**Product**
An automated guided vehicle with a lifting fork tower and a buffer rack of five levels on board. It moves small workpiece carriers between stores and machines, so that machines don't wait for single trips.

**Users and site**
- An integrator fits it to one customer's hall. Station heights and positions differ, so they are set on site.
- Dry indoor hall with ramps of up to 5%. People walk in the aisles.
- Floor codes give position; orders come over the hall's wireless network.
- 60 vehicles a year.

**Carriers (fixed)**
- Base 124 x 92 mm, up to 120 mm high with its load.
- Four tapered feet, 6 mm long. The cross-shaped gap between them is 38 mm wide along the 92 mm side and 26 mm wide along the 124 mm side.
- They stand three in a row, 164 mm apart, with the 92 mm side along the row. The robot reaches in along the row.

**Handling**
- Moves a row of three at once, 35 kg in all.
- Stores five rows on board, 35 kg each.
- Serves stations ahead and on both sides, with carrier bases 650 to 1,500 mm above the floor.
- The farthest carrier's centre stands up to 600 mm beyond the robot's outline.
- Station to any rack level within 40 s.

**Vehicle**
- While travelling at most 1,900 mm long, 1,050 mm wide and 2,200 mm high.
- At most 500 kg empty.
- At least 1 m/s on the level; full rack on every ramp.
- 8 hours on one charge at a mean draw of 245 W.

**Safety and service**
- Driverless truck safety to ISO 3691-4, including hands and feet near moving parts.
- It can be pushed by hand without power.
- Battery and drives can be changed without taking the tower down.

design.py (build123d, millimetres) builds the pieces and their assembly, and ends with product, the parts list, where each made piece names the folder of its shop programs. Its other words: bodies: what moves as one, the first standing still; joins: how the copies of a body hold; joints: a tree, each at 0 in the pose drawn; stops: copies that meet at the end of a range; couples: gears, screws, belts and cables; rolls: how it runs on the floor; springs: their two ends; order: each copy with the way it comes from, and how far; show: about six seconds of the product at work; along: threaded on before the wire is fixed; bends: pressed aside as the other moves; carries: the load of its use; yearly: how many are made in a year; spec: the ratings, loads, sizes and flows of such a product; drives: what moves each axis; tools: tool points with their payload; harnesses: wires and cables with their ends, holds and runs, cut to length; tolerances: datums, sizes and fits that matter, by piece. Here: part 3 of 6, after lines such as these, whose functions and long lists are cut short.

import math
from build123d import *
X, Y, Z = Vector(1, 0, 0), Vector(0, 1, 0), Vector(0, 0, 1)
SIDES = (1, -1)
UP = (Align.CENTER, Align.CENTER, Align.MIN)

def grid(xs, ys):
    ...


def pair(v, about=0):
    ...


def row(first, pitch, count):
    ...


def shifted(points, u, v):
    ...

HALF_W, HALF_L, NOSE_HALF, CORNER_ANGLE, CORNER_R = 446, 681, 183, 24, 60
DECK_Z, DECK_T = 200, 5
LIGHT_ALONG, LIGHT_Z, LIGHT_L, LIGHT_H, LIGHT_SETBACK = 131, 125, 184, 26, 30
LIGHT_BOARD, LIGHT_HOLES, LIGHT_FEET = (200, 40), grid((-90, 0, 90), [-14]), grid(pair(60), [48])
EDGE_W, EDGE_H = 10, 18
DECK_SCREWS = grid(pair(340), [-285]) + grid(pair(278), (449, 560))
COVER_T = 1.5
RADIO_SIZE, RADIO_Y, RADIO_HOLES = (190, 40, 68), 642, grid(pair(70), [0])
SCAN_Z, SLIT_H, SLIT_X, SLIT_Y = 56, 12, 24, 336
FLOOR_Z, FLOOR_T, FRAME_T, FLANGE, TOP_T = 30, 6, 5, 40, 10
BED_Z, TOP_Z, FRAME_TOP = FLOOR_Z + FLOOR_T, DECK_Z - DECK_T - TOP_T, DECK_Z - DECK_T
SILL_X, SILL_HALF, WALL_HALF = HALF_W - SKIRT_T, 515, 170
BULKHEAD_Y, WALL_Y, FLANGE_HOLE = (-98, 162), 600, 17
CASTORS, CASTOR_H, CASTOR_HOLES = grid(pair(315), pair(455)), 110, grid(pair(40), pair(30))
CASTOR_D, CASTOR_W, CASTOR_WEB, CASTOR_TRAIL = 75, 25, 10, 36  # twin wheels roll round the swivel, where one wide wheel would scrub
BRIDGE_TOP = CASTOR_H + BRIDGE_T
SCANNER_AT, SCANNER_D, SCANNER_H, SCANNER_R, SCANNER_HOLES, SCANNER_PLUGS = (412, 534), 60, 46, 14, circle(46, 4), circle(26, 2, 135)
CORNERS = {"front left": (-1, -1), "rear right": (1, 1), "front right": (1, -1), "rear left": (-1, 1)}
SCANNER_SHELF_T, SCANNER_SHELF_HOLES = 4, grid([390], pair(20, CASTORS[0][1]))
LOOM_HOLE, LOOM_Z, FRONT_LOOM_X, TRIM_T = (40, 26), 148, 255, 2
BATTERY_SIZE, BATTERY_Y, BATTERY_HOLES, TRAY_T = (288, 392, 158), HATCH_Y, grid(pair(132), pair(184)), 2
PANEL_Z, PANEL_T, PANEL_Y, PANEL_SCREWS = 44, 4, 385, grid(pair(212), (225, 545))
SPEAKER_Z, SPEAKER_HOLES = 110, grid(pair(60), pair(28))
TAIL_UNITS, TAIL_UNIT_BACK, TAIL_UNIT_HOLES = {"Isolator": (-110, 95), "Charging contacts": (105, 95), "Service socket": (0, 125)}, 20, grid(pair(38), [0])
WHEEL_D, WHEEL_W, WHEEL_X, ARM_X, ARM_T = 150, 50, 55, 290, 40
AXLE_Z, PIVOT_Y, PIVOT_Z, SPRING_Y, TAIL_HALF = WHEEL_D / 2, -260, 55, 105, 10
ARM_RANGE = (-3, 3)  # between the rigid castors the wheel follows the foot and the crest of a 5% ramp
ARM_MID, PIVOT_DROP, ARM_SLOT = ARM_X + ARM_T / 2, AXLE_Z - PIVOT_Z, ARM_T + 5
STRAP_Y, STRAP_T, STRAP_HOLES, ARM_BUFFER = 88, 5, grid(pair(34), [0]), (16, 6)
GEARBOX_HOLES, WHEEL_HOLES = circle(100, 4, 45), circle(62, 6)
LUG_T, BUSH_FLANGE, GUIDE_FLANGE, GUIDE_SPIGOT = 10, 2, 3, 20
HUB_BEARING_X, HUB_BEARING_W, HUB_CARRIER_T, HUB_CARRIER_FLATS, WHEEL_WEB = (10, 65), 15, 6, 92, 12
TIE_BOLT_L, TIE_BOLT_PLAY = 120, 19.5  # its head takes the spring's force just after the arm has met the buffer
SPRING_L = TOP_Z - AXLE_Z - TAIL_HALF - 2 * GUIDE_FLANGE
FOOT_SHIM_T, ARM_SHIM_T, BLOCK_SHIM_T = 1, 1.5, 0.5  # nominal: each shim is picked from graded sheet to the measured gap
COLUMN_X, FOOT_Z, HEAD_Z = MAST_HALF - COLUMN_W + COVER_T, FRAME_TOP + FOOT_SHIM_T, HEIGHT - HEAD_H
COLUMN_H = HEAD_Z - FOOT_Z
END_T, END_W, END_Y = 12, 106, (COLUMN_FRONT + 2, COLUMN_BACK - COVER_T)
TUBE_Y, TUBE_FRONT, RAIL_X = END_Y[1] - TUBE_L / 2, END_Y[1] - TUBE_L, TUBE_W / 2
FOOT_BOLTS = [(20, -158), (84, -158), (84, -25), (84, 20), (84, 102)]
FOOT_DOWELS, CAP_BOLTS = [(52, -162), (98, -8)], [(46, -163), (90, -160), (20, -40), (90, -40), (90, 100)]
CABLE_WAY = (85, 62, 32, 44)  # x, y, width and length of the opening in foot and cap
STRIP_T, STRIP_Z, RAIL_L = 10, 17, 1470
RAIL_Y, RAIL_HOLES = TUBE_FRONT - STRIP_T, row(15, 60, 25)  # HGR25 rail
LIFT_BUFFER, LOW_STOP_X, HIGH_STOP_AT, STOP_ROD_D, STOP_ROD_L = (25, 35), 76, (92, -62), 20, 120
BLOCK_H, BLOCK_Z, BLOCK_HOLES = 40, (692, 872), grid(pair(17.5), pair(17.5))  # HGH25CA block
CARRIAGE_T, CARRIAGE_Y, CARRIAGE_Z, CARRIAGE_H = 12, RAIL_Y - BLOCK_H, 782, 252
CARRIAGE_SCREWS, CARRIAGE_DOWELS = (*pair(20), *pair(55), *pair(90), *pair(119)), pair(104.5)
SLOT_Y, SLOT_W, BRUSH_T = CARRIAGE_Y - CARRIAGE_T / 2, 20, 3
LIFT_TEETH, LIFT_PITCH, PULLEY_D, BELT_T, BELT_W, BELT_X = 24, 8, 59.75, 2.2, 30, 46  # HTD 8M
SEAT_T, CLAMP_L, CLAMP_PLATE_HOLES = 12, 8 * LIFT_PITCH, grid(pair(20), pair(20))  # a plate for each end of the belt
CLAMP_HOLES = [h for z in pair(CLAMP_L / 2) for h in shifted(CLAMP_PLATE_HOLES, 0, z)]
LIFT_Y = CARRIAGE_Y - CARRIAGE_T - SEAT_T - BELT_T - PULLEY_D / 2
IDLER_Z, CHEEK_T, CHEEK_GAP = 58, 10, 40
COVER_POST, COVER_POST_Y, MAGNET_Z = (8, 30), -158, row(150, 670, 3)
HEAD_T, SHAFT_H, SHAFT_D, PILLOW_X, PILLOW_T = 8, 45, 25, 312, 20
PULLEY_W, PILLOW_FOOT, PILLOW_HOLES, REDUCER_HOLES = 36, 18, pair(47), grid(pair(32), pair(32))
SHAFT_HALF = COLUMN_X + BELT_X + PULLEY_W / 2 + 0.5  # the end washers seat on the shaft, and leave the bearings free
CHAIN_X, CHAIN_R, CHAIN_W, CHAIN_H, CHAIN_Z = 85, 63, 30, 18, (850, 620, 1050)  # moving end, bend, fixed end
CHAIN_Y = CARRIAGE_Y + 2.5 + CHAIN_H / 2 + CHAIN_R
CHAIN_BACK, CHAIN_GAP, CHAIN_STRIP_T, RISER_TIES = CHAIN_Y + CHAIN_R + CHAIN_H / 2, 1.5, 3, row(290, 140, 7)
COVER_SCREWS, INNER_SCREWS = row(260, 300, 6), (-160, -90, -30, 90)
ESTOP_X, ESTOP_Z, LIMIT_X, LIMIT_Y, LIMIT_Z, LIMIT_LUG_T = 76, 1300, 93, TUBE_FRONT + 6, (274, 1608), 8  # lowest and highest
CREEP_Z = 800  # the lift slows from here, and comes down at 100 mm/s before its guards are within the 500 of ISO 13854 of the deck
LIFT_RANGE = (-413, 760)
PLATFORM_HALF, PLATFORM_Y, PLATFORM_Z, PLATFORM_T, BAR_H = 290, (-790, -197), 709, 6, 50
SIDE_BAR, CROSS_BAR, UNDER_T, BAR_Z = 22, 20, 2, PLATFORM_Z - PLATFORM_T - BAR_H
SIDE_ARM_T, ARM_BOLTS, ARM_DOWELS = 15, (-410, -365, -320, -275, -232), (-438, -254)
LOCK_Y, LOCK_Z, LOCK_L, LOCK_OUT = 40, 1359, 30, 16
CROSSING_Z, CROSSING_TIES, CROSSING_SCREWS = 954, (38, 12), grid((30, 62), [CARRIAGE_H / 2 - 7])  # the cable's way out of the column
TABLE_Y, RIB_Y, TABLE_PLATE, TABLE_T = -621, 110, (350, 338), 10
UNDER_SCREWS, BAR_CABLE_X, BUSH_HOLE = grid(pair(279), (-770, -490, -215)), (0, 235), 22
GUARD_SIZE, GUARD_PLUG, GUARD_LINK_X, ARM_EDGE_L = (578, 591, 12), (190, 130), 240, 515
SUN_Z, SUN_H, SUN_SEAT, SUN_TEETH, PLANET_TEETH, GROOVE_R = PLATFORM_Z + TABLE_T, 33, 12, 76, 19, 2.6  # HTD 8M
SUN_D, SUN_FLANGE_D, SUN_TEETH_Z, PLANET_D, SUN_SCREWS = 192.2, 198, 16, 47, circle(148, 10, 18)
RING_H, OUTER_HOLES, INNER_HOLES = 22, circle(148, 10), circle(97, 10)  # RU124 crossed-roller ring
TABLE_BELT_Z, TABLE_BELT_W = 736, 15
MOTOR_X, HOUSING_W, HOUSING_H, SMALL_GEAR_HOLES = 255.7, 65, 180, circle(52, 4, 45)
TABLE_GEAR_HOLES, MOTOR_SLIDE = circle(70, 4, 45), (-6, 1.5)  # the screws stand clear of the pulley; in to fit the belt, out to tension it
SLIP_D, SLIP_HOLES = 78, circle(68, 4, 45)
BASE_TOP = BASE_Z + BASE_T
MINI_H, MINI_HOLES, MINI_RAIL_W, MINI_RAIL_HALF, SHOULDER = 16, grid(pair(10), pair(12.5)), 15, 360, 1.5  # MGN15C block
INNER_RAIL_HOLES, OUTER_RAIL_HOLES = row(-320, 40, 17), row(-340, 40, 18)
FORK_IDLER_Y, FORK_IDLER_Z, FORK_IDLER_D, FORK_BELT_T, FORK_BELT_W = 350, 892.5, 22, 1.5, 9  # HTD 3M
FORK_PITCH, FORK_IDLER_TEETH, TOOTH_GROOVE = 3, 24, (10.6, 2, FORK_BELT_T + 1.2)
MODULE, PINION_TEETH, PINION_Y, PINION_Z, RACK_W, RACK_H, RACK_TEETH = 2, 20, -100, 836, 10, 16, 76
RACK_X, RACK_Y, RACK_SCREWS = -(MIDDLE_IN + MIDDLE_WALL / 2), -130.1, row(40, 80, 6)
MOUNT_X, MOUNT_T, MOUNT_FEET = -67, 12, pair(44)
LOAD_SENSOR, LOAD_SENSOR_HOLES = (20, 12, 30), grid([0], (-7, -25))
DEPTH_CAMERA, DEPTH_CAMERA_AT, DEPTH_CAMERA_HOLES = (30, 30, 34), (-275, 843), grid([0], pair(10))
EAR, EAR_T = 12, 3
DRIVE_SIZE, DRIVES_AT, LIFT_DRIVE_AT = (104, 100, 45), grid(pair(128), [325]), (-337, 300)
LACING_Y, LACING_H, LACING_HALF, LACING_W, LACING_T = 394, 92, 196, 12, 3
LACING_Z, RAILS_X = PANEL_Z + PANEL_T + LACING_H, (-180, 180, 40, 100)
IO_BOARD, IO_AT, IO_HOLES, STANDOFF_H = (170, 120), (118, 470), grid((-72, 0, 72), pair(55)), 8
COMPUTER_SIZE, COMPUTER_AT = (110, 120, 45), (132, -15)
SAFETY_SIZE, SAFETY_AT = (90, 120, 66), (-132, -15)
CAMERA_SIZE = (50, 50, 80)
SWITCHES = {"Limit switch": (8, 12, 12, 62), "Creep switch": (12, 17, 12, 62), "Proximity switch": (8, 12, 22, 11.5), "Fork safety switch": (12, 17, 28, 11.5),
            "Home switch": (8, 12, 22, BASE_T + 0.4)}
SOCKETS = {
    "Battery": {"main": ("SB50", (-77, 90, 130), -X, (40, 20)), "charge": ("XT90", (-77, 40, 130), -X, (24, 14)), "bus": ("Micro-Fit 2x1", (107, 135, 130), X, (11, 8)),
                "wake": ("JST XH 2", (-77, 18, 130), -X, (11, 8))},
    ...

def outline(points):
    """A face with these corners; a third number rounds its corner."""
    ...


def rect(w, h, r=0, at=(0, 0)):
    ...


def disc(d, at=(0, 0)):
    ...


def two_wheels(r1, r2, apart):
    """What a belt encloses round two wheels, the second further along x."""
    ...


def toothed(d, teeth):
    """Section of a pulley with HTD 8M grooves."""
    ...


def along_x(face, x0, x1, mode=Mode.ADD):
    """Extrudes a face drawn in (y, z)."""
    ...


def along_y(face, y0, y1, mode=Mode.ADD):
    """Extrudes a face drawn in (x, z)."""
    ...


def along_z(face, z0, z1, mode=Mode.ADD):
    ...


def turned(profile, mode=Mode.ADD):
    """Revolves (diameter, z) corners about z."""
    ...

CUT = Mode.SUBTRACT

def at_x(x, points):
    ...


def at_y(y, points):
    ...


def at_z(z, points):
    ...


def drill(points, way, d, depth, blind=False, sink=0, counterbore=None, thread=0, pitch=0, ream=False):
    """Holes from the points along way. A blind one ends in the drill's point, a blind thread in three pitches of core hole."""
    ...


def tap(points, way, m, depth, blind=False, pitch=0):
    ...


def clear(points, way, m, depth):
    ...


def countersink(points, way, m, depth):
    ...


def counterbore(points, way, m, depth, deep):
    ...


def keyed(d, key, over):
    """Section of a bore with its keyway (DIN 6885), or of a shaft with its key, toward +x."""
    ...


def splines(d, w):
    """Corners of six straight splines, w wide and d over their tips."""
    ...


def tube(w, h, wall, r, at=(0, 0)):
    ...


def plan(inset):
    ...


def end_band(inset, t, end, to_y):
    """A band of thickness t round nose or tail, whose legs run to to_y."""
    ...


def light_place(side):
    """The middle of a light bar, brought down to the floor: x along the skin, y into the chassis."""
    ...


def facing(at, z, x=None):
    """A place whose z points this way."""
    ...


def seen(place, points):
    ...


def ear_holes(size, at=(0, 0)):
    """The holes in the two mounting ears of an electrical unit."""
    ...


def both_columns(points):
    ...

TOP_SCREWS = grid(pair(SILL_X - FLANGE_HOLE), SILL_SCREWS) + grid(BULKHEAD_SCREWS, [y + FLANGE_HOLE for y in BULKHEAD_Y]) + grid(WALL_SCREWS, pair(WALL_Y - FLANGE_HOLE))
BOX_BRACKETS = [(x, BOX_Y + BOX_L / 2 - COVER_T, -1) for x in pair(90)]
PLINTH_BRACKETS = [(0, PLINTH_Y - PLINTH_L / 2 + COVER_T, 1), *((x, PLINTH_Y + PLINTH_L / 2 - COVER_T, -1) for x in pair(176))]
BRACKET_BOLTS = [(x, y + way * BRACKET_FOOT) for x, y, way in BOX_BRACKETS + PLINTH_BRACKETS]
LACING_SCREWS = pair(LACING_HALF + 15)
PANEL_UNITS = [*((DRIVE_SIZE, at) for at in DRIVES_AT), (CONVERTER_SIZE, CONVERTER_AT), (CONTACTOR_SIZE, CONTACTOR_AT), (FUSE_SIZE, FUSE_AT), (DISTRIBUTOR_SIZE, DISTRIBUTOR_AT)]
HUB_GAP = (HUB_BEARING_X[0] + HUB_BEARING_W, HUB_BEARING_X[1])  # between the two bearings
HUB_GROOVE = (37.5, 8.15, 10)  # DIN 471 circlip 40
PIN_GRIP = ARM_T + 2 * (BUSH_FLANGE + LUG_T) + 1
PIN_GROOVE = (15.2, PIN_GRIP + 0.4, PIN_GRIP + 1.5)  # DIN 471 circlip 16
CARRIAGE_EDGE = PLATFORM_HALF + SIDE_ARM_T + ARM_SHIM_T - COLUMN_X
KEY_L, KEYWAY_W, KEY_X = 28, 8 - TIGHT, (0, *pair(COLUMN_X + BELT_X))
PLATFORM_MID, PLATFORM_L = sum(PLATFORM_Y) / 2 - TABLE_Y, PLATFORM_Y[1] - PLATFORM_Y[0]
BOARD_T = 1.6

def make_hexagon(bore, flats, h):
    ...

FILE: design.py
def make_pivot_bush():
    with BuildPart() as p:
        turned([(16.04, -17), (20.04, -17), (20.04, 0), (26, 0), (26, BUSH_FLANGE), (16.04, BUSH_FLANGE)])
    return p.part


def make_buffer(d, h):
    with BuildPart() as p:
        turned([(0, -6), (6, -6), (6, 0), (d, 0), (d, h, 3), (0, h)])
    return p.part


def make_edge_trim():
    w, h = LOOM_HOLE
    with BuildPart() as p:
        along_y(tube(w, h, TRIM_T, 8), 0, FRAME_T)
        for y in (-TRIM_T, FRAME_T):
            along_y(tube(w + 6, h + 6, TRIM_T + 3, 11), y, y + TRIM_T)
    return p.part


def make_chafe_pad():
    with BuildPart() as p:
        Box(26, 26, TRIM_T, align=UP)
    return p.part


def make_cable_bush():
    with BuildPart() as p:
        turned([(18, -CROSS_BAR - 1), (BUSH_HOLE + 0.3, -CROSS_BAR - 1), (BUSH_HOLE + 0.3, 0), (28, 0), (28, 2), (18, 2, 1.5)])
    return p.part


def make_cover_magnet():
    """Its pole lies on z = 0, and the side that is bonded on y = 0."""
    with BuildPart() as p:
        Box(40, 15, 10, align=(Align.CENTER, Align.MIN, Align.MIN))
    return p.part


def make_lock_nut():
    body = make_hexagon(10, 16, 8.4)
    with BuildPart() as p:
        add(body)
        turned([(10, 8.4), (15, 8.4), (15, 11.4, 1.2), (10, 11.4)])
    return p.part


def make_stop_pad():
    with BuildPart() as p:
        Box(20, 4, 9)
    return p.part



def servo(z, length, sockets):
    """Size 80 servo motor from z toward -z: stator, brake and encoder cap, with power and encoder sockets toward +x."""
    along_z(rect(80, 80, 10), z - length + 46, z)
    along_z(disc(76), z - length + 18, z - length + 46)
    along_z(rect(70, 70, 16), z - length, z - length + 18)
    for at, d in zip(sockets, (28, 16)):
        along_x(disc(d, (0, at)), 25, SOCKET_OUT)


SOCKET_OUT, WHEEL_SOCKETS, LIFT_SOCKETS = 48, (-140, -190), (-130, -190)


def make_wheel_gear_servo():
    with BuildPart() as p:
        along_z(rect(90, 90, 8), -12, 0)
        turned([(0, -85), (80, -85), (80, 0), (59.97, 0), (59.97, 3), (0, 3)])
        along_z(rect(84, 84, 10), -100, -85)
        servo(-100, 145, WHEEL_SOCKETS)
        turned([(0, -40), (40.1, -40), (40.1, -8), (25.1, -8), (25.1, 3), (0, 3)], CUT)
        tap(at_z(0, GEARBOX_HOLES), -Z, 6, 12)
    return p.part


def make_wheel_gear_shaft():
    with BuildPart() as p:
        turned([(0, -39.95), (40, -39.95), (40, -8.05), (25, -8.05), (25, 4), (15.9, 4), (15.9, 31), (14, 32), (0, 32)])
        along_z(outline(splines(19.6, 3.98)), 4, 29)
    return p.part


def make_drive_wheel():
    with BuildPart() as p:
        turned([(40.05, 0), (128, 0), (128, WHEEL_W), (112, WHEEL_W), (112, WHEEL_WEB, 5), (40.05, WHEEL_WEB)])
        clear(at_z(WHEEL_WEB, WHEEL_HOLES), -Z, 6, WHEEL_WEB)
    return p.part


def make_drive_tyre():
    with BuildPart() as p:
        turned([(128, 0), (WHEEL_D, 0, 4), (WHEEL_D, WHEEL_W, 4), (128, WHEEL_W)])
    return p.part


def make_castor_plate():
    with BuildPart() as p:
        along_z(rect(100, 85, 10), -6, 0)
        turned([(0, -6), (30, -6), (30, -14), (44, -14), (44, -18), (0, -18)])
        clear(at_z(0, CASTOR_HOLES), -Z, 8, 6)
    return p.part


def make_castor_fork():
    axle, web, end = (CASTOR_TRAIL, CASTOR_D / 2 - CASTOR_H), CASTOR_WEB / 2 - 0.1, CASTOR_WEB / 2 + CASTOR_W + 0.1
    with BuildPart() as p:
        turned([(30.1, -6.05), (70, -6.05), (70, -24), (0, -24), (0, -18.05), (44.1, -18.05), (44.1, -13.95), (30.1, -13.95)])
        along_x(outline([(-30, -24), (axle[0] - 10, axle[1] - 14, 8), (axle[0] + 16, axle[1] - 14, 8), (30, -24)]), -web, web)
        along_x(disc(12, axle), -end, end)
        for x in (-end - 2, end):
            along_x(disc(18, axle), x, x + 2)
    return p.part


def make_castor_wheel():
    with BuildPart() as p:
        turned([(12.1, -CASTOR_W / 2), (CASTOR_D, -CASTOR_W / 2, 4), (CASTOR_D, CASTOR_W / 2, 4), (12.1, CASTOR_W / 2)])
    return p.part


def make_lift_gear_servo():
    """The hollow shaft lies along x, and the foot toward +y."""
    with BuildPart() as p:
        along_x(rect(2 * SHAFT_H, 2 * SHAFT_H, 4), -45, 45)
        along_z(disc(76), -60, -45)
        along_z(rect(84, 84, 10), -72, -60)
        servo(-72, 148, LIFT_SOCKETS)
        along_x(disc(40.1), -45, 45, CUT)
        along_x(disc(50.1), -20, 20, CUT)
        tap(at_y(SHAFT_H, REDUCER_HOLES), -Y, 8, 16)
    return p.part


def make_lift_gear_hub():
    with BuildPart() as p:
        turned([(0, -48), (40, -48), (40, -19.95), (50, -19.95), (50, 19.95), (40, 19.95), (40, 48), (0, 48)])
        along_z(keyed(SHAFT_D + 0.02, 8.02, 3.3), -48, 48, CUT)
    return p.part


def pulley(d, teeth, w):
    """A flanged HTD 8M pulley, w wide over all."""
    along_z(toothed(d, teeth), -w / 2, w / 2)
    for z in (-w / 2, w / 2 - 1.5):
        along_z(disc(d + 6), z, z + 1.5)


def make_lift_pulley():
    with BuildPart() as p:
        pulley(PULLEY_D, LIFT_TEETH, PULLEY_W)
        along_z(keyed(SHAFT_D + 0.02, 8.02, 3.3), -PULLEY_W, PULLEY_W, CUT)
    return p.part


def make_lift_idler():
    with BuildPart() as p:
        pulley(PULLEY_D, LIFT_TEETH, PULLEY_W)
        along_z(disc(20.1), -PULLEY_W, PULLEY_W, CUT)
    return p.part


def make_lift_idler_sleeve():
    a, b = CHEEK_GAP / 2, PULLEY_W / 2 + 0.1
    with BuildPart() as p:
        turned([(10.4, -a), (26, -a), (26, -b), (20, -b), (20, b), (26, b), (26, a), (10.4, a)])
    return p.part


def make_belt(d1, d2, apart, t, w):
    """A closed band without its teeth."""
    with BuildPart() as p:
        along_z(two_wheels(d1 / 2 + t, d2 / 2 + t, apart), -w / 2, w / 2)
        along_z(two_wheels(d1 / 2, d2 / 2, apart), -w / 2, w / 2, CUT)
    return p.part


def make_belt_clamp_plate():
    with BuildPart() as p:
        along_z(rect(50, CLAMP_L - 1), 0, 8)
        for y in row((LIFT_PITCH - CLAMP_L) / 2, LIFT_PITCH, CLAMP_L // LIFT_PITCH):
            along_x(disc(2 * GROOVE_R, (y, 0.8)), -BELT_W / 2 - 0.5, BELT_W / 2 + 0.5, CUT)
        clear(at_z(8, CLAMP_PLATE_HOLES), -Z, 5, 8)
    return p.part


def rail_section(w, h, play=0):
    """A profile rail that stands on y = 0, with a ball groove in each side."""
    half = [(w / 2 + play, 0), (w / 2 + play, 0.52 * h), (0.4 * w + play, 0.66 * h), (w / 2 + play, 0.8 * h), (w / 2 + play, h + play)]
    return outline(half + [(-x, y) for x, y in half[::-1]])


def make_lift_rail():
    with BuildPart() as p:
        along_z(rail_section(23, 22), 0, RAIL_L)
        drill(at_y(22, grid([0], RAIL_HOLES)), -Y, 7, 22, counterbore=(11, 9))
    return p.part


def make_lift_guide_block():
    with BuildPart() as p:
        along_z(outline([(-24, 5.5), (24, 5.5), (24, BLOCK_H), (-24, BLOCK_H)]), -29, 29)
        along_z(outline([(-23, 6), (23, 6), (23, BLOCK_H - 1), (-23, BLOCK_H - 1)]), -42, 42)
        along_z(rail_section(23, 22, 0.04), -42, 42, CUT)
        tap(at_y(BLOCK_H, BLOCK_HOLES), -Y, 6, 8)
    return p.part


def make_inner_fork_rail():
    with BuildPart() as p:
        along_z(rail_section(MINI_RAIL_W, 10), -MINI_RAIL_HALF, MINI_RAIL_HALF)
        tap(at_y(0, grid([0], INNER_RAIL_HOLES)), Y, 4, 7)
    return p.part


def make_outer_fork_rail():
    with BuildPart() as p:
        along_z(rail_section(MINI_RAIL_W, 10), -MINI_RAIL_HALF, MINI_RAIL_HALF)
        drill(at_y(10, grid([0], OUTER_RAIL_HOLES)), -Y, 3.5, 10, counterbore=(6, 4.5))
    return p.part


def make_fork_guide_block():
    with BuildPart() as p:
        along_z(outline([(-16, 4), (16, 4), (16, MINI_H), (-16, MINI_H)]), -13.5, 13.5)
        along_z(outline([(-15.5, 4), (15.5, 4), (15.5, MINI_H - 0.5), (-15.5, MINI_H - 0.5)]), -21, 21)
        along_z(rail_section(MINI_RAIL_W, 10, 0.04), -21, 21, CUT)
        tap(at_y(MINI_H, [(v, u) for u, v in MINI_HOLES]), -Y, 3, 4)
    return p.part


def make_roller_ring_outer():
    with BuildPart() as p:
        turned([(124.1, 0), (165, 0), (165, RING_H), (124.1, RING_H), (124.1, 16), (134.1, 11), (124.1, 6)])
        drill(at_z(RING_H, OUTER_HOLES), -Z, 5.5, RING_H, counterbore=(9.5, 5.4))
    return p.part

def make_roller_ring_inner():
    with BuildPart() as p:
        turned([(80, 0), (124, 0), (124, 6), (134, 11), (124, 16), (124, RING_H), (80, RING_H)])
        tap(at_z(RING_H, INNER_HOLES), -Z, 5, RING_H)
    return p.part


def small_gear_face(holes):
    """Output face of a size 60 gearbox at z = 0: pilot 40, four M5 on 52, or on 70 in a square flange."""
    along_z(disc(39.97), 0, 3)
    turned([(0, -25), (28.1, -25), (28.1, -6), (17.1, -6), (17.1, 3), (0, 3)], CUT)
    tap(at_z(0, holes), -Z, 5, 10)


def make_table_gear_servo():
    with BuildPart() as p:
        along_z(disc(60), -48, 0)
        along_z(rect(60, 60, 7), -125, -48)
        along_z(disc(57), -145, -125)
        along_z(rect(60, 60, 4), -173, -145)
        along_z(rect(60, 60, 3), -10, 0)
        small_gear_face(TABLE_GEAR_HOLES)
    return p.part


def make_fork_gear_servo():
    """The motor lies along +x, and its plug housing stands toward +y."""
    with BuildPart() as p:
        along_z(rect(60, 60, 4), -60, 0)
        along_x(disc(58, (0, -30)), 30, 70)
        along_x(rect(59, 59, 7, (0, -30)), 70, 145)
        along_x(disc(56, (0, -30)), 145, 165)
        along_x(rect(59, 59, 4, (0, -30)), 165, 195)
        along_y(rect(22, 18, 3, (132, -16)), 29, 62)
        small_gear_face(SMALL_GEAR_HOLES)
    return p.part


def make_small_gear_shaft(shoulder, length):
    with BuildPart() as p:
        turned([(0, -24.95), (28, -24.95), (28, -6.05), (17, -6.05), (17, shoulder), (0, shoulder)])
        along_z(keyed(13.98, 4.98, 2), shoulder, length)
        tap([Vector(0, 0, length)], -Z, 5, 13)
    return p.part


def make_table_pulley():
    with BuildPart() as p:
        pulley(PLANET_D, PLANET_TEETH, TABLE_BELT_W + 4)
        along_z(keyed(14, 5, 2.3), -TABLE_BELT_W, TABLE_BELT_W, CUT)
    return p.part


def make_fork_idler():
    with BuildPart() as p:
        turned([(8.1, -4.6), (FORK_IDLER_D, -4.6), (FORK_IDLER_D, 4.6), (8.1, 4.6)])
        with PolarLocations(FORK_IDLER_D / 2 - 0.3, FORK_IDLER_TEETH):
            Cylinder(0.9, 10, mode=CUT)
    return p.part


def make_fork_idler_sleeve():
    with BuildPart() as p:
        turned([(5.02, -5.1), (10, -5.1), (10, -4.65), (8, -4.65), (8, 4.65), (10, 4.65), (10, 5.1), (5.02, 5.1)])
    return p.part


def make_slip_ring_housing():
    with BuildPart() as p:
        turned([(0, 16), (56, 16), (56, 10), (SLIP_D, 10), (SLIP_D, 0), (50, 0), (50, -46), (20.1, -46), (20.1, -40), (36.1, -40), (36.1, -6), (0, -6)])
        counterbore(at_z(10, SLIP_HOLES), -Z, 4, 10, 4)
    return p.part


def make_slip_ring_core():
    with BuildPart() as p:
        turned([(0, -6.05), (36, -6.05), (36, -39.95), (20, -39.95), (20, -48), (0, -48)])
        along_z(rect(24, 24, 3), -104, -48)
    return p.part


def make_switch(name):
    """An inductive switch with its lock nut."""
    d, flats, back, front = SWITCHES[name]
    with BuildPart() as p:
        along_z(disc(d), -back, front)
        with BuildSketch():
            RegularPolygon(flats / 2, 6, major_radius=False)
        extrude(amount=-3)
    return p.part


def make_energy_chain():
    def band(h):
        a, b, moving, fixed = CHAIN_R + h / 2, CHAIN_R - h / 2, CHAIN_Z[0] - CHAIN_Z[1], CHAIN_Z[2] - CHAIN_Z[1]
        return outline([(-a, moving), (-a, -a, a), (a, -a, a), (a, fixed), (b, fixed), (b, -b, b), (-b, -b, b), (-b, moving)])

    top, back = CHAIN_Z[2] - CHAIN_Z[1], CHAIN_R + CHAIN_H / 2
    with BuildPart() as p:
        along_x(band(CHAIN_H), -CHAIN_W / 2, CHAIN_W / 2)
        along_x(band(CHAIN_H - 4), 4 - CHAIN_W / 2, CHAIN_W / 2 - 4, CUT)
        along_y(rect(CHAIN_W, 30, at=(0, top + 15)), back - 2.5, back + CHAIN_GAP)
        along_x(tube(6.5, 12, 2, 0, (back - 3.25, top + 24)), -4, 4)  # strain relief
        clear(at_y(back + CHAIN_GAP, grid(pair(8), [top + 10])), -Y, 3, 2.5 + CHAIN_GAP)
    return p.part


def make_chain_end():
    with BuildPart() as p:
        along_y(rect(CHAIN_W, 40, at=(0, -10)), 0, 2.5)
        along_x(tube(6.5, 12, 2, 0, (3.25, 4)), -3, 3)  # strain relief
        countersink(at_y(2.5, grid(pair(8), [0])), -Y, 4, 2.5)
    return p.part


def make_safety_edge(to_y):
    """Drawn as it lies round the tail; its legs run along the flanks to to_y."""
    with BuildPart() as p:
        along_z(end_band(-EDGE_W, EDGE_W, 1, to_y), 0, EDGE_H)
        rims = [e for f in (p.faces().sort_by(Axis.Z)[k] for k in (0, -1)) for e in f.edges()]
        skin = plan(0)
        fillet([e for e in rims if skin.distance_to(Vector((e @ 0.5).X, (e @ 0.5).Y)) > EDGE_W - 1], 7)
    return p.part


def make_safety_mat():
    with BuildPart() as p:
        along_z(rect(*GUARD_SIZE[:2], 6), -GUARD_SIZE[2], 0)
        drill(at_z(0, shifted(UNDER_SCREWS, 0, -TABLE_Y - PLATFORM_MID)), -Z, 10, GUARD_SIZE[2])
    return p.part


def make_arm_edge():
    w, h = SIDE_ARM_T / 2, GUARD_SIZE[2]
    with BuildPart() as p:
        along_y(outline([(-w, 0), (-w, -h, 3), (w, -h, 3), (w, 0)]), -ARM_EDGE_L / 2, ARM_EDGE_L / 2)
    return p.part


def make_slot_brush():
    """Its bristles reach past the sheet's edge at y = 0. They are drawn short where the carriage and its cable bend them aside."""
    with BuildPart() as p:
        along_z(rect(BRUSH_T, 6, at=(0, -6)), END_T + 1, COLUMN_H - END_T - 1)
        along_z(rect(0.8, 10, at=(0, 1.8)), END_T + 1, COLUMN_H - END_T - 1)
        for w, h, z in ((CARRIAGE_T, CARRIAGE_H + 2, CARRIAGE_Z), (15, 20, CROSSING_Z)):
            along_x(rect(w, h, at=(SLOT_W / 2, z - FOOT_Z)), -1, 1, CUT)
    return p.part


def case(size, fins=0):
    """Case of an electrical unit with two mounting ears."""
    w, length, h = size
    along_z(rect(w, length, 3), 0, h)
    along_z(rect(w + 2 * EAR, length - 8, 2), 0, EAR_T)
    for x in row(-(fins - 1) * 4, 8, fins):
        along_z(rect(4, length - 44, at=(x, 0)), h - 8, h, CUT)
    clear(at_z(EAR_T, ear_holes(size)), -Z, 4, EAR_T)


def collars(name):
    for plug, mouth, out, size in SOCKETS.get(name, {}).values():
        extrude(facing(mouth, out) * rect(*size, 2), 3, dir=-out)


def make_battery():
    """17 litres for 2560 Wh."""
    w, length, h = BATTERY_SIZE
    with BuildPart() as p:
        along_z(rect(w, length, 3), 0, h)
        for at in grid(pair(w / 2), pair(length / 2)):  # its feet lie in recessed corners
            along_z(rect(48, 48, 6, at), EAR_T, h, CUT)
        clear(at_z(EAR_T, BATTERY_HOLES), -Z, 6, EAR_T)
        for y in pair(155):  # recessed grips
            along_z(rect(90, 30, 8, (0, y)), h - 18, h, CUT)
        for size, at in (((140, 124), (-w / 2, 70)), ((80, 44), (w / 2, 135))):  # the plugs lie in these wells, under the hatch
            along_z(rect(*size, 6, at), h - 42, h, CUT)
        collars("Battery")
    return p.part


CONTACTOR_STUDS, FUSE_STUDS, DISTRIBUTOR_STUDS = grid(pair(17), [12]), grid(pair(22), [0]), grid((-28, 0, 28), [14])


def make_unit(name, size, fins=0, studs=()):
    """A cased unit with its sockets and M6 stud terminals."""
    with BuildPart() as p:
        case(size, fins=fins)
        collars(name)
        for at in studs:
            along_z(disc(6, at), size[2], size[2] + 10)
    return p.part


def make_laser_scanner():
    """As it hangs: its base at z = 0, and its optical head below."""
    r, h, beam = SCANNER_D / 2, SCANNER_H, SCAN_Z - BRIDGE_TOP
    with BuildPart() as p:
        along_z(Rot(0, 0, 45) * outline([(-r, -r, SCANNER_R), (r, -r, r), (r, r, r), (-r, r, SCANNER_R)]), -h, 0)
        turned([(0, -h), (48, -h), (54, beam - 12), (54, beam - 16), (0, beam - 16)])
        for _, (x, y, z), _, (d, _) in SOCKETS["Laser scanner"].values():
            along_z(disc(d, (x, y)), 0, z)
        tap(at_z(0, SCANNER_HOLES), -Z, 4, 10)
    return p.part


def make_floor_camera():
    with BuildPart() as p:
        case(CAMERA_SIZE)
        collars("Floor camera")
        turned([(0, 0), (38, 0), (20, 40), (0, 40)], CUT)
    return p.part


def make_load_sensor():
    """It looks along z, and is screwed on by either side."""
    w, t, h = LOAD_SENSOR
    with BuildPart() as p:
        along_z(rect(w, t, 1), -h, 0)
        along_z(rect(w - 4, t - 4, 1), -0.5, 0, CUT)
        tap(at_y(t / 2, LOAD_SENSOR_HOLES), -Y, 3, t)
    return p.part


def make_depth_camera():
    """It looks along -y."""
    w, length, h = DEPTH_CAMERA
    with BuildPart() as p:
        along_x(rect(length, h, 2), 0, w)
        along_y(rect(w - 8, h - 10, 3, (w / 2, 0)), -length / 2, 1 - length / 2, CUT)
        tap(at_x(0, DEPTH_CAMERA_HOLES), X, 4, 8)
    return p.part


def make_speaker():
    with BuildPart() as p:
        along_z(rect(134, 70, 8), 0, 3)
        along_z(rect(104, 68, 30), 0, 60)
        along_z(rect(92, 56, 26), 56, 60, CUT)
        clear(at_z(3, SPEAKER_HOLES), -Z, 4, 3)
    return p.part


def tail_unit(h):
    """A unit on the tail wall, with two M6 studs that point through it."""
    along_z(rect(88, 50, 4), 0, 3)
    along_z(rect(56, 36, 3), -TAIL_UNIT_BACK, h)
    for x in pair(15):
        along_z(disc(6, (x, 0)), -TAIL_UNIT_BACK - 12, -TAIL_UNIT_BACK)
    clear(at_z(3, TAIL_UNIT_HOLES), -Z, 4, 3)


def make_isolator():
    with BuildPart() as p:
        tail_unit(50)
        along_z(disc(40), 50, HALF_L - WALL_Y)
        along_z(rect(10, 38, 3), 50, HALF_L - WALL_Y + 9)
    return p.part


def make_charging_contacts():
    with BuildPart() as p:
        tail_unit(HALF_L - WALL_Y)
        for x in pair(14):
            along_z(rect(20, 28, 2, (x, 0)), 50, HALF_L - WALL_Y + 3)
    return p.part


def make_service_socket():
    with BuildPart() as p:
        tail_unit(HALF_L - WALL_Y)
        along_z(rect(52, 32, 4), 50, HALF_L - WALL_Y + 3)
        along_x(disc(6, (-14, HALF_L - WALL_Y + 2)), -18, 18)
    return p.part


def make_wireless_client():
    with BuildPart() as p:
        along_z(rect(*RADIO_SIZE[:2], 2), 0, RADIO_SIZE[2])
        tap(at_z(0, RADIO_HOLES), Z, 4, 10)
    return p.part


def make_stop_button():
    with BuildPart() as p:
        turned([(0, -24), (22, -24), (22, 0), (29, 0), (29, 5), (20, 5), (20, 10), (34, 10), (34, 19, 7), (0, 19)])
    return p.part


def make_push_button():
    with BuildPart() as p:
        turned([(0, -24), (22, -24), (22, 0), (29, 0), (29, 8, 2), (23, 8), (23, 7), (0, 7)])
    return p.part


def make_tie_mount():
    """Self-adhesive; the cable lies along y."""
    with BuildPart() as p:
        along_z(rect(16, 16), 0, 1.5)
        along_z(rect(8, 10), 0, 5)
        along_z(rect(8, 5), 1.5, 3.5, CUT)
    return p.part


# ---------------------------------------------------------------- places, joins and order of assembly

PLACES, BODIES, JOINS, JOINTS, COUPLES, STOPS, SPRINGS, BENDS, DRIVES = {}, {"frame": []}, [], [], [], [], [], [], []


def join(kind, a, b):
    """Joins copies in pairs, or each of several to one."""
    JOINS.extend([one, b[k * len(b) // len(a)], kind] for k, one in enumerate(a))


def joint(name, kind, on, at, axis, **more):
    JOINTS.append({"name": name, "type": kind, "on": on, "moves": name, "at": Vector(at), "axis": axis, **more})


class Bench:
    """Where the robot, or one of its groups, is put together; places and ways count from its datum."""

    def __init__(self, name, datum=Location(), body="frame"):
        self.name, self.datum, self.body, self.steps = name, datum, body, []

    def way(self, v):
        return [round(c, 6) for c in (self.datum * Pos(v)).position - self.datum.position]

    def place(self, piece, places, body=None):
        known = PLACES.setdefault(piece, [])
        places = places if isinstance(places, list) else [places]
        names = [f"{piece}-{len(known) + k + 1}" for k in range(len(places))]
        known += [self.datum * at for at in places]
        BODIES.setdefault(body or self.body, []).extend(names)
        return names

    def step(self, names, way, travel):
        how = {"in_place": way} if isinstance(way, str) else {"path": [self.way(v) for v in way]} if isinstance(way, list) else {"from": self.way(way), "travel": travel}
        self.steps.append({"put": names, **how})
        return names

    def fit(self, piece, places, way=Z, travel=200, body=None):
        return self.step(self.place(piece, places, body), way, travel)

    def screws(self, head, m, length, points, way, body=None, aside=None):
        return self.fit(f"{head} screw M{m}x{length}, thread lock", [facing(at, way) for at in points], [way * (length + 14), aside] if aside else way, length + 2, body)

    def take(self, group, way=Z, travel=200):
        self.steps.append({"group": group.name, "steps": group.steps})
        self.step(["@" + group.name], way, travel)


def side_name(s):
    return "right" if s > 0 else "left"


def handed(s, piece):
    return piece if s > 0 else "Left " + piece.lower()


def weld_frame(b):
    floor = b.fit("Floor plate", Pos(0, 0, FLOOR_Z))
    bridges = b.fit("Castor bridge", [Pos(x, y) * Rot(0, 0, 180 * (x < 0)) for x, y in CASTORS])
    join("weld", bridges, floor)  # MIG fillets throughout
    bulkheads = b.fit("Front bulkhead", Pos(0, BULKHEAD_Y[0])) + b.fit("Bulkhead", Pos(0, BULKHEAD_Y[1]))
    join("weld", bulkheads, floor)
    clevises = [Pos(x - LUG_T / 2, PIVOT_Y, PIVOT_Z) for s in SIDES for x in pair((PIN_GRIP - LUG_T) / 2, s * ARM_MID)]
    lugs = b.fit("Pivot lug", clevises)
    join("weld", lugs, floor)
    join("weld", lugs, bulkheads[:1])
    for s, tabs in zip(SIDES, (bridges[:2], bridges[2:])):
        sill = b.fit(handed(s, "Sill"), Pos(s * SILL_X, 0) * Rot(0, 0, s * 90), s * X)
        join("weld", floor + bulkheads + tabs, sill)
    join("weld", b.fit("Nose wall", Pos(0, -WALL_Y)) + b.fit("Tail wall", Pos(0, WALL_Y) * Rot(0, 0, 180)), floor)


CASTOR_WHEELS = []


def fit_castors(b):
    for k, (x, y) in enumerate(CASTORS, 1):
        swivel = f"castor {k} swivel"
        parts = b.place("Castor plate", Pos(x, y, CASTOR_H)) + b.place("Castor fork", Pos(x, y, CASTOR_H), swivel)
        joint(swivel, "hinge", "frame", (x, y, CASTOR_H - 10), Z)
        for s in SIDES:
            wheel, axle = f"castor {k} {side_name(s)} wheel", (x + s * (CASTOR_WEB + CASTOR_W) / 2, y + CASTOR_TRAIL, CASTOR_D / 2)
            parts += b.place("Castor wheel", facing(axle, X), wheel)
            joint(wheel, "hinge", swivel, axle, X)
            CASTOR_WHEELS.append([wheel, parts[-1]])
        b.step(parts, -Z, 115)
        b.screws("Cap", 8, 16, at_z(CASTOR_H - 6, shifted(CASTOR_HOLES, x, y)), -Z, aside=-CASTOR_H * Z)


def fit_drive_unit(main, s):
    arm, wheel = f"{side_name(s)} swing arm", f"{side_name(s)} wheel"
    flip = Rot(0, 90 - s * 90, 0)
    b = Bench(f"{side_name(s)} drive unit", Pos(s * ARM_X, 0, AXLE_Z) * flip, arm)

    def on_axis(x):
        return facing((x, 0, 0), X)

    housing = b.fit(handed(s, "Swing arm"), flip)
    for x, way in ((0, -X), (ARM_T, X)):
        join("press", b.fit("Pivot bush", facing((x, PIVOT_Y, -s * PIVOT_DROP), way), way, 30), housing)

    def bearing(x, seat):
        outer, inner = b.step(b.place("Hub bearing outer", on_axis(x)) + b.place("Hub bearing inner", on_axis(x), wheel), X, 50)
        join("press", [outer], seat)
        return inner

    first = bearing(HUB_BEARING_X[0], housing)
    carrier = b.fit("Hub carrier", on_axis(0), X, 30)
    b.fit("Hub spacer", on_axis(HUB_GAP[0]), X, 70, wheel)
    second = bearing(HUB_BEARING_X[1], carrier)
    join("press", [first, second], b.fit("Wheel hub", on_axis(0), X, 100, wheel))
    b.fit("Hub circlip", on_axis(HUB_GROOVE[1] + 0.05), -X, 30, wheel)
    motor = b.step(b.place("Wheel gear servo", on_axis(0)) + b.place("Wheel gear shaft", on_axis(0), wheel), -X, 60)
    b.screws("Cap", 6, 55, at_x(ARM_T + HUB_CARRIER_T, GEARBOX_HOLES), X)
    dished = facing((WHEEL_X + WHEEL_W, 0, 0), -X)
    b.step(b.place("Drive wheel", dished, wheel) + b.place("Drive tyre", dished, wheel), X, 60)
    b.screws("Cap", 6, 20, at_x(WHEEL_X + WHEEL_W, WHEEL_HOLES), X, wheel)
    # On the bench the tie bolt takes 10 of thread with the spring free, and is wound in until the spring is 113.5 long. With the frame on trestles, top plate and
    # buffer strap then go on and come off free of its force. Wound in 26 more from below, it unloads the wheel, and the robot is pushed without power
    up = s * Z
    tail = Vector(ARM_T / 2, SPRING_Y, s * TAIL_HALF)
    guides = b.fit("Spring seat", facing(tail, up), up, 60)
    spring = b.fit("Wheel spring", facing(tail + GUIDE_FLANGE * up, up), up, 60, "frame")
    guides = guides + b.fit("Spring guide", facing(tail + (SPRING_L + 2 * GUIDE_FLANGE) * up, -up), up, 60, "frame")
    b.fit("Tie bolt", facing(tail - (2 * TAIL_HALF + TIE_BOLT_PLAY) * up, -up), -up, TIE_BOLT_L + 2, "frame")
    x = s * ARM_MID
    main.take(b, -Z, 200)
    pin = facing((x + s * PIN_GRIP / 2, PIVOT_Y, PIVOT_Z), -s * X)
    main.fit("Pivot pin", pin, s * X, 180)
    main.fit("Pin circlip", pin * Pos(0, 0, PIN_GROOVE[1] + 0.05), -s * X, 15)
    main.fit("Buffer strap", Pos(x, STRAP_Y, BED_Z), [-s * 100 * X, 200 * Z])
    main.screws("Sunk", 5, 10, at_z(FLOOR_Z, shifted(STRAP_HOLES, x, STRAP_Y)), -Z)
    buffer = main.fit("Buffer", Pos(x, STRAP_Y, BED_Z + STRAP_T), [8 * Z, -s * 100 * X, 200 * Z])
    seat = Vector(x, SPRING_Y, AXLE_Z + TAIL_HALF)
    SPRINGS.append({"copy": spring[0], "from": ["frame", [x, SPRING_Y, TOP_Z - GUIDE_FLANGE]], "to": [arm, seat + GUIDE_FLANGE * Z]})
    joint(arm, "hinge", "frame", (x, PIVOT_Y, PIVOT_Z), X, range=list(ARM_RANGE))
    STOPS.extend({"joint": arm, "at": end, "between": met} for end, met in zip(ARM_RANGE, (housing + buffer, guides)))
    joint(wheel, "hinge", arm, (x, 0, AXLE_Z), X)
    DRIVES.append({"joint": wheel, "by": motor, "rated": 43, "peak": 110, "speed": 917, "brake": True})


def fit_unit(b, piece, size, at, z):
    b.fit(piece, Pos(*at, z))
    b.screws("Cap", 4, 8, at_z(z + EAR_T, ear_holes(size, at)), Z)


def fit_electrics(b):
    b.fit("Floor camera", Pos(0, 0, BED_Z) * Rot(0, 0, 90))
    b.screws("Cap", 4, 8, at_z(BED_Z + EAR_T, [(y, x) for x, y in ear_holes(CAMERA_SIZE)]), Z)
    panel, z = Bench("electrical plate"), PANEL_Z + PANEL_T
    panel.fit("Electrical plate", Pos(0, PANEL_Y, PANEL_Z))
    for piece, (size, at) in zip(("Servo drive", "Servo drive", "Converter", "Contactor", "Main fuse", "Distributor"), PANEL_UNITS):
        fit_unit(panel, piece, size, at, z)
    panel.fit("Lacing bar", Pos(0, LACING_Y, z))
    panel.screws("Cap", 4, 8, at_z(z + LACING_T, grid(LACING_SCREWS, [LACING_Y])), Z)
    holes = shifted(IO_HOLES, *IO_AT)
    panel.fit("Board spacer", [Pos(at) for at in at_z(z, holes)])
    panel.fit("IO board", Pos(*IO_AT, z + STANDOFF_H))
    panel.screws("Cap", 3, 14, at_z(z + STANDOFF_H + BOARD_T, holes), Z)
    b.fit("Plate spacer", [Pos(at) for at in at_z(BED_Z, PANEL_SCREWS)])
    b.take(panel)
    b.screws("Cap", 5, 20, at_z(z, PANEL_SCREWS), Z)
    fit_unit(b, "Servo drive", DRIVE_SIZE, LIFT_DRIVE_AT, BED_Z)
    b.fit("Cable rail", [Pos(x, LACING_Y, LACING_Z) for x in RAILS_X[:2]], -Y, 1100)
    b.fit("Short cable rail", [Pos(x, LACING_Y, LACING_Z) for x in RAILS_X[2:]], [105 * Y, 100 * Z])
    b.screws("Button", 3, 6, at_z(LACING_Z + LACING_T, grid(RAILS_X, [LACING_Y])), Z)
    # The trim is a strip that is pushed on round the edge
    b.fit("Edge trim", [Pos(x, y, LOOM_Z) for x, y in grid(pair(FRONT_LOOM_X), BULKHEAD_Y[:1]) + grid(pair(COLUMN_X + CABLE_WAY[0]), BULKHEAD_Y[1:])], "wound")
    b.fit("Battery tray", Pos(0, BATTERY_Y, BED_Z))
    b.fit("Battery", Pos(0, BATTERY_Y, BED_Z + TRAY_T))
    b.screws("Cap", 6, 12, at_z(BED_Z + TRAY_T + EAR_T, shifted(BATTERY_HOLES, 0, BATTERY_Y)), Z)
    b.fit("Speaker", facing((0, -WALL_Y, SPEAKER_Z), -Y), -Y)
    b.screws("Cap", 4, 8, at_y(-WALL_Y - 3, shifted(SPEAKER_HOLES, 0, SPEAKER_Z)), -Y)
    for piece, (x, z) in TAIL_UNITS.items():
        b.fit(piece, facing((x, WALL_Y, z), Y), Y)
        b.screws("Cap", 4, 8, at_y(WALL_Y + 3, shifted(TAIL_UNIT_HOLES, x, z)), Y)
    for name, (i, j) in CORNERS.items():
        corner = Bench(f"{name} scanner", Pos(i * SCANNER_AT[0], j * SCANNER_AT[1], BRIDGE_TOP))
        corner.fit("Scanner shelf", Pos(0, 0, SCANNER_SHELF_T / 2) * Rot(90 - j * 90, 90 - i * 90, 0))
        corner.fit("Laser scanner", Rot(0, 0, math.degrees(math.atan2(j, i)) - 45), -Z, 20)
        corner.screws("Button", 4, 12, at_z(SCANNER_SHELF_T, SCANNER_HOLES), Z)
        b.take(corner, [2 * Z, j * 250 * Y])
        b.screws("Button", 5, 12, at_z(BRIDGE_TOP + SCANNER_SHELF_T, [(i * x, j * y) for x, y in SCANNER_SHELF_HOLES]), Z)


def fit_light(top, s):
    light = Bench(f"{side_name(s)} light", light_place(s))
    holes = shifted(LIGHT_HOLES, 0, LIGHT_Z)
    bracket = light.fit("Light bracket", Location())
    join("press", light.fit("Standoff", [facing(at, -Y) for at in at_y(LIGHT_SETBACK + 2, holes)], Y, 12), bracket)
    y = LIGHT_SETBACK + 2 - STANDOFF_H
    light.fit("Light board", facing((0, y, LIGHT_Z), -Y), -Y, 20)
    light.screws("Button", 3, 6, at_y(y - BOARD_T, holes), -Y)
    top.take(light, -Z, 30)
    top.screws("Button", 5, 8, seen(light.datum, at_z(TOP_Z - 2, LIGHT_FEET)), -Z)


def close_chassis(b):
    top = Bench("top plate")
    top.fit("Top plate", Pos(0, 0, TOP_Z))
    for s in SIDES:
        fit_light(top, s)
    b.take(top)
    b.screws("Sunk", 5, 16, at_z(FRAME_TOP, TOP_SCREWS), Z)  # the welded frame is drilled and tapped for these from one template
    b.fit("Deck", Pos(0, 0, FRAME_TOP))
    b.screws("Button", 5, 12, at_z(DECK_Z, DECK_SCREWS), Z)
    b.fit("Cover bracket", [Pos(x, y, DECK_Z) * Rot(0, 0, 90 - way * 90) for x, y, way in BOX_BRACKETS + PLINTH_BRACKETS])
    b.screws("Button", 5, 8, at_z(DECK_Z + 3, BRACKET_BOLTS), Z)
    for piece, size, at in (("Vehicle computer", COMPUTER_SIZE, COMPUTER_AT), ("Safety controller", SAFETY_SIZE, SAFETY_AT)):
        fit_unit(b, piece, size, at, DECK_Z)


def erect_column(main, s):
    b, idler = Bench(f"{side_name(s)} column", Pos(s * COLUMN_X, 0, FOOT_Z)), f"{side_name(s)} lift idler"
    flip, x = Rot(0, 90 - s * 90, 0), s * RAIL_X
    mast = b.fit(handed(s, "Mast tube"), Pos(x, TUBE_Y))
    strip = b.fit("Rail strip", Pos(x, RAIL_Y, STRIP_Z), -Y, 20)
    foot = b.fit("Column foot", Pos(0, 0, END_T / 2) * flip, -Z, 20)
    join("weld", b.fit("Idler cheek", [Pos(u, LIFT_Y) for u in pair((CHEEK_GAP + CHEEK_T) / 2, s * BELT_X)]), foot)
    if s > 0:
        lugs = b.fit("Chain strip", Pos(0, CHAIN_BACK + CHAIN_GAP, -FOOT_Z), X)
    else:
        lugs = b.fit("Switch lug", [Pos(0, LIMIT_Y, z - FOOT_Z) * flip for z in LIMIT_Z], -X)
        lugs = lugs + b.fit("Creep switch lug", Pos(0, LIMIT_Y, CREEP_Z - FOOT_Z) * flip, -X)
    post = b.fit("Cover post", Pos(s * COVER_POST[0] / 2, COVER_POST_Y))
    cap = b.fit("Column cap", Pos(0, 0, COLUMN_H - END_T / 2) * flip)
    join("weld", foot + strip + lugs + cap, mast)
    join("weld", foot + cap, post)
    stop = Vector(s * HIGH_STOP_AT[0], HIGH_STOP_AT[1], COLUMN_H - END_T - STOP_ROD_L)
    join("weld", b.fit("Stop rod", Pos(stop), s * X, 50), cap)
    b.fit("Lift rail", Pos(x, RAIL_Y, STRIP_Z) * Rot(0, 0, 180), [-20 * Y, -s * 100 * X])
    b.screws("Cap", 6, 20, at_y(RAIL_Y - 13, shifted(grid([0], RAIL_HOLES), x, STRIP_Z)), -Y, aside=-s * 100 * X)
    for z in BLOCK_Z:
        b.fit("Lift guide block", Pos(x, RAIL_Y, z - FOOT_Z) * Rot(0, 0, 180), [(1730 - z) * Z, -s * 150 * X], body="lift")
    upper = b.fit("Lift buffer", facing(stop, -Z), -Z, 20)
    lower = b.fit("Lift buffer", Pos(s * LOW_STOP_X, SLOT_Y, END_T), Z, 20)
    carriage = b.fit("Carriage plate", Pos(0, CARRIAGE_Y, CARRIAGE_Z - FOOT_Z) * flip, [-20 * Y, s * 150 * X], body="lift")
    STOPS.extend({"joint": "lift", "at": end, "between": met} for end, met in zip(LIFT_RANGE, (carriage + lower, carriage + upper)))
    b.screws("Cap", 6, 18, at_y(CARRIAGE_Y - CARRIAGE_T, [h for z in BLOCK_Z for h in shifted(BLOCK_HOLES, x, z - FOOT_Z)]), -Y, "lift", s * 150 * X)
    axle, reach = Vector(s * BELT_X, LIFT_Y, IDLER_Z), s * (CHEEK_GAP / 2 + CHEEK_T) * X
    b.step(b.place("Lift idler sleeve", facing(axle, X)) + b.place("Lift idler", facing(axle, X), idler), -Y, 100)
    b.screws("Cap", 10, 75, [axle + reach], s * X)
    b.fit("Lock nut", facing(axle - reach, -s * X), -s * X, 20)
    for edge, piece, backing in ((1, "Inner cover", mast), (-1, "Inner strip", post)):
        panel = Bench(f"{side_name(s)} {piece.lower()}", b.datum)
        sheet = panel.fit(piece, Pos(-s * COVER_T / 2, 0))
        brush = panel.fit("Slot brush", Pos(s * BRUSH_T / 2, SLOT_Y + edge * SLOT_W / 2) * Rot(0, 0, 90 + edge * 90), s * X, 20)
        b.take(panel, -s * X, 30)
        join("glue", brush + backing, sheet)  # acrylic foam tape, whose thickness is left out
        BENDS.append(brush + carriage)
    b.screws("Button", 4, 8, at_x(-s * COVER_T, grid(INNER_SCREWS, [COLUMN_H - END_T / 2])), -s * X)
    if s > 0:
        b.fit("Energy chain", Pos(CHAIN_X, CHAIN_Y, CHAIN_Z[1] - FOOT_Z), X, 50)
        b.screws("Button", 3, 8, at_y(CHAIN_BACK - 2.5, grid(pair(8, CHAIN_X), [CHAIN_Z[2] + 10 - FOOT_Z])), -Y)
        b.fit("Chain end", Pos(CHAIN_X, CARRIAGE_Y, CHAIN_Z[0] + 10 - FOOT_Z), X, 50, "lift")
        b.screws("Sunk", 4, 10, at_y(CARRIAGE_Y + 2.5, grid(pair(8, CHAIN_X), [CHAIN_Z[0] + 10 - FOOT_Z])), Y, "lift", 100 * X)
        b.fit("Cable guide", Pos(0, CARRIAGE_Y - CARRIAGE_T, CARRIAGE_Z - FOOT_Z), [-20 * Y, 150 * X], body="lift")
        b.screws("Button", 4, 8, at_y(CARRIAGE_Y - CARRIAGE_T - 2, shifted(CROSSING_SCREWS, 0, CARRIAGE_Z - FOOT_Z)), -Y, "lift")
    for piece in ("Front foot shim", "Rear foot shim"):
        main.fit(piece, b.datum * Pos(0, 0, -FOOT_SHIM_T / 2) * flip)
    main.take(b, Z, 150)
    main.screws("Cap", 10, 25, at_z(FOOT_Z + END_T, [(s * (COLUMN_X + u), v) for u, v in FOOT_BOLTS]), Z)
    if s < 0:
        for piece, zs in (("Limit switch", LIMIT_Z), ("Creep switch", [CREEP_Z])):
            main.fit(piece, [facing((-COLUMN_X - LIMIT_X, LIMIT_Y + LIMIT_LUG_T, z), -Y) for z in zs], [65 * Y, -100 * X])
    joint(idler, "hinge", "frame", b.datum.position + axle, X)


def dowel_columns(main):
    """The right column is set plumb, and the left one to it while the lift runs up and down; only then are they tightened and dowelled."""
    for k, s in enumerate(SIDES, 1):
        # The reamer of the two pieces' hole tables goes through both at once
        dowels = main.fit("Dowel 8x20", [Pos(s * (COLUMN_X + u), v, TOP_Z) for u, v in FOOT_DOWELS], [36 * Z, s * 100 * X])
        join("press", dowels, ["Top plate-1"])
        join("press", dowels, [f"Column foot-{k}"])

def fit_platform(main):
    b = Bench("platform", Pos(0, TABLE_Y, BAR_Z), "lift")
    bar_x, y0, y1 = PLATFORM_HALF - SIDE_BAR / 2, PLATFORM_Y[0] - TABLE_Y + CROSS_BAR / 2, PLATFORM_Y[1] - TABLE_Y - CROSS_BAR / 2
    plate = b.fit("Platform plate", Pos(0, 0, BAR_H))
    sides = b.fit("Platform side bar", [Pos(x, 0) for x in pair(bar_x)], -Z)
    across = b.fit("Platform rib", [Pos(0, y) for y in pair(RIB_Y)], -Z) + b.fit("Platform front bar", Pos(0, y0), -Z) + b.fit("Platform rear bar", Pos(0, y1), -Z)
    join("weld", sides + across, plate)  # TIG
    for bar in sides:
        join("weld", across, [bar])
    for s, bar in zip(SIDES, sides):
        arm = b.fit(handed(s, "Side arm"), Pos(s * PLATFORM_HALF, -TABLE_Y), s * X, 30)
        b.screws("Cap", 6, 30, at_x(s * (PLATFORM_HALF - SIDE_BAR), [(y - TABLE_Y, BAR_H / 2) for y in ARM_BOLTS]), -s * X)
        # Bar and arm are reamed together, like the column feet, and the bar is then opened to H7; the dowels' threads look inward
        dowels = b.fit("Pull dowel 8x30", [facing((s * (PLATFORM_HALF + 10), y - TABLE_Y, BAR_H / 2), -s * X) for y in ARM_DOWELS], [-s * 40 * X, -60 * Z])
        join("press", dowels, arm)
    for bar, x, y in ((across[0], BAR_CABLE_X[0], RIB_Y), (across[3], BAR_CABLE_X[1], y1)):
        join("press", b.fit("Cable bush", facing((x, y + CROSS_BAR / 2, BAR_H / 2), Y), [30 * Y, -60 * Z]), [bar])
    main.take(b, -Y, 300)
    for k, s in enumerate(SIDES, 1):
        main.fit("Arm shim", Pos(s * (COLUMN_X + CARRIAGE_EDGE - ARM_SHIM_T / 2), SLOT_Y, CARRIAGE_Z), [300 * Z, -s * 50 * X, -300 * Y], body="lift")
        main.screws("Cap", 6, 20, at_x(s * (PLATFORM_HALF + 6.5), shifted(grid([SLOT_Y], CARRIAGE_SCREWS), 0, CARRIAGE_Z)), -s * X, "lift", 800 * Y)
        # Two dowels take the platform's pitching moment; arm and carriage are reamed together, and the arm is then opened to H7
        seats = at_x(s * (COLUMN_X + CARRIAGE_EDGE + 7), shifted(grid([SLOT_Y], CARRIAGE_DOWELS), 0, CARRIAGE_Z))
        dowels = main.fit("Pull dowel 6x20", [facing(at, -s * X) for at in seats], [-s * 40 * X, 800 * Y], body="lift")
        join("press", dowels, [f"Carriage plate-{k}"])
        # Its locking patch keeps it here, with its tip inside the arm, until the hatch is to be opened
        main.fit("Lock screw", facing((s * (PLATFORM_HALF - LOCK_OUT), LOCK_Y, CARRIAGE_Z), -s * X), -s * X, 50, "lift")


SHAFT_Z = HEAD_Z + HEAD_T + SHAFT_H


def fit_head(main):
    b, shaft = Bench("head", Pos(0, LIFT_Y, SHAFT_Z)), "cross shaft"

    def on_shaft(x, s=1):
        return facing((s * x, 0, 0), s * X, Z)

    b.fit("Head plate", Pos(0, -LIFT_Y, -SHAFT_H - HEAD_T))
    motor = b.step(b.place("Lift gear servo", facing((0, 0, 0), -Y, -X)) + b.place("Lift gear hub", on_shaft(0), shaft), Z, 100)
    b.screws("Sunk", 8, 20, at_z(-SHAFT_H - HEAD_T, REDUCER_HOLES), -Z)
    keyed_shaft = Bench("keyed shaft", b.datum, shaft)
    bar = keyed_shaft.fit("Cross shaft", Location())
    join("press", keyed_shaft.fit("Key", Pos(0, 0, SHAFT_D / 2 - 4), Z, 20), bar)
    b.take(keyed_shaft, X, 800)
    pulleys = []
    for s in SIDES:
        pillow = Bench(f"{side_name(s)} bearing block", b.datum)
        block = pillow.fit("Bearing block", Pos(s * PILLOW_X, 0, -SHAFT_H) * Rot(0, 0, 90 - s * 90))
        seat = on_shaft(PILLOW_X + PILLOW_T - 12, s)
        rings = pillow.step(pillow.place("Shaft bearing outer", seat) + pillow.place("Shaft bearing inner", seat, shaft), s * X, 30)
        join("press", rings, block + bar)  # the inner ring is a push fit on the h6 shaft, with retaining compound
        b.take(pillow, s * X, 110)
        b.screws("Cap", 8, 25, at_z(PILLOW_FOOT - SHAFT_H, grid([s * (PILLOW_X + PILLOW_T / 2)], PILLOW_HOLES)), Z)
        b.fit("Pulley spacer", on_shaft(PILLOW_X + PILLOW_T, s), s * X, 90, shaft)
        join("press", b.fit("Key", Pos(s * KEY_X[1], 0, SHAFT_D / 2 - 4), Z, 40, shaft), bar)
        pulleys += b.fit("Lift pulley", on_shaft(KEY_X[1], s), s * X, 80, shaft)
        b.fit("Washer M8", on_shaft(SHAFT_HALF, s), s * X, 50, shaft)
        b.screws("Cap", 8, 20, [s * (SHAFT_HALF + 3) * X], s * X, shaft)
    main.take(b)
    main.screws("Cap", 10, 20, at_z(HEAD_Z + HEAD_T, both_columns(CAP_BOLTS)), Z)
    joint("lift", "slide", "frame", (0, CARRIAGE_Y, CARRIAGE_Z), Z, range=list(LIFT_RANGE))
    joint(shaft, "hinge", "frame", (0, LIFT_Y, SHAFT_Z), X)
    DRIVES.append({"joint": "lift", "by": motor, "rated": 1350, "peak": 3400, "speed": 480, "brake": True})
    COUPLES.append({"follows": shaft, "drive": "lift", "ratio": 360 / (LIFT_TEETH * LIFT_PITCH), "between": ["Lift pulley-1", "Belt clamp plate-1"], "belt": "Lift belt-1"})
    for k, s in enumerate(SIDES):
        x, y = s * (COLUMN_X + BELT_X), CARRIAGE_Y - CARRIAGE_T
        main.fit("Belt seat", facing((x, y, CARRIAGE_Z), -Y), s * X, 100, "lift")
        belt = main.fit("Lift belt", facing((x, LIFT_Y, FOOT_Z + IDLER_Z), X, Z), "threaded")  # an open length whose ends meet at the clamps
        main.fit("Belt clamp plate", [facing((x, y - SEAT_T - BELT_T, z), -Y) for z in pair(CLAMP_L / 2, CARRIAGE_Z)], s * X, 100, "lift")
        main.screws("Cap", 5, 30, at_y(y - SEAT_T - BELT_T - 8, shifted(CLAMP_HOLES, x, CARRIAGE_Z)), -Y, "lift")
        # Two jack screws push the idler's axle down until the belt has 600 N; the axle's nut then locks it
        main.screws("Cap", 5, 25, at_z(FOOT_Z + IDLER_Z + 5 + 25, grid(pair((CHEEK_GAP + CHEEK_T) / 2, x), [LIFT_Y])), Z, aside=s * 120 * X)
        COUPLES.append({"follows": f"{side_name(s)} lift idler", "drive": shaft, "between": [f"Lift idler-{k + 1}", pulleys[k]], "belt": belt[0]})


TABLE_SHAFT = (BASE_TOP - TABLE_BELT_Z - TABLE_BELT_W - 2, BASE_TOP - TABLE_BELT_Z + 1.5)  # shoulder and end
FORK_SHAFT = (RACK_X - RACK_W / 2 - MOUNT_X, RACK_X + RACK_W / 2 - MOUNT_X - 0.5)
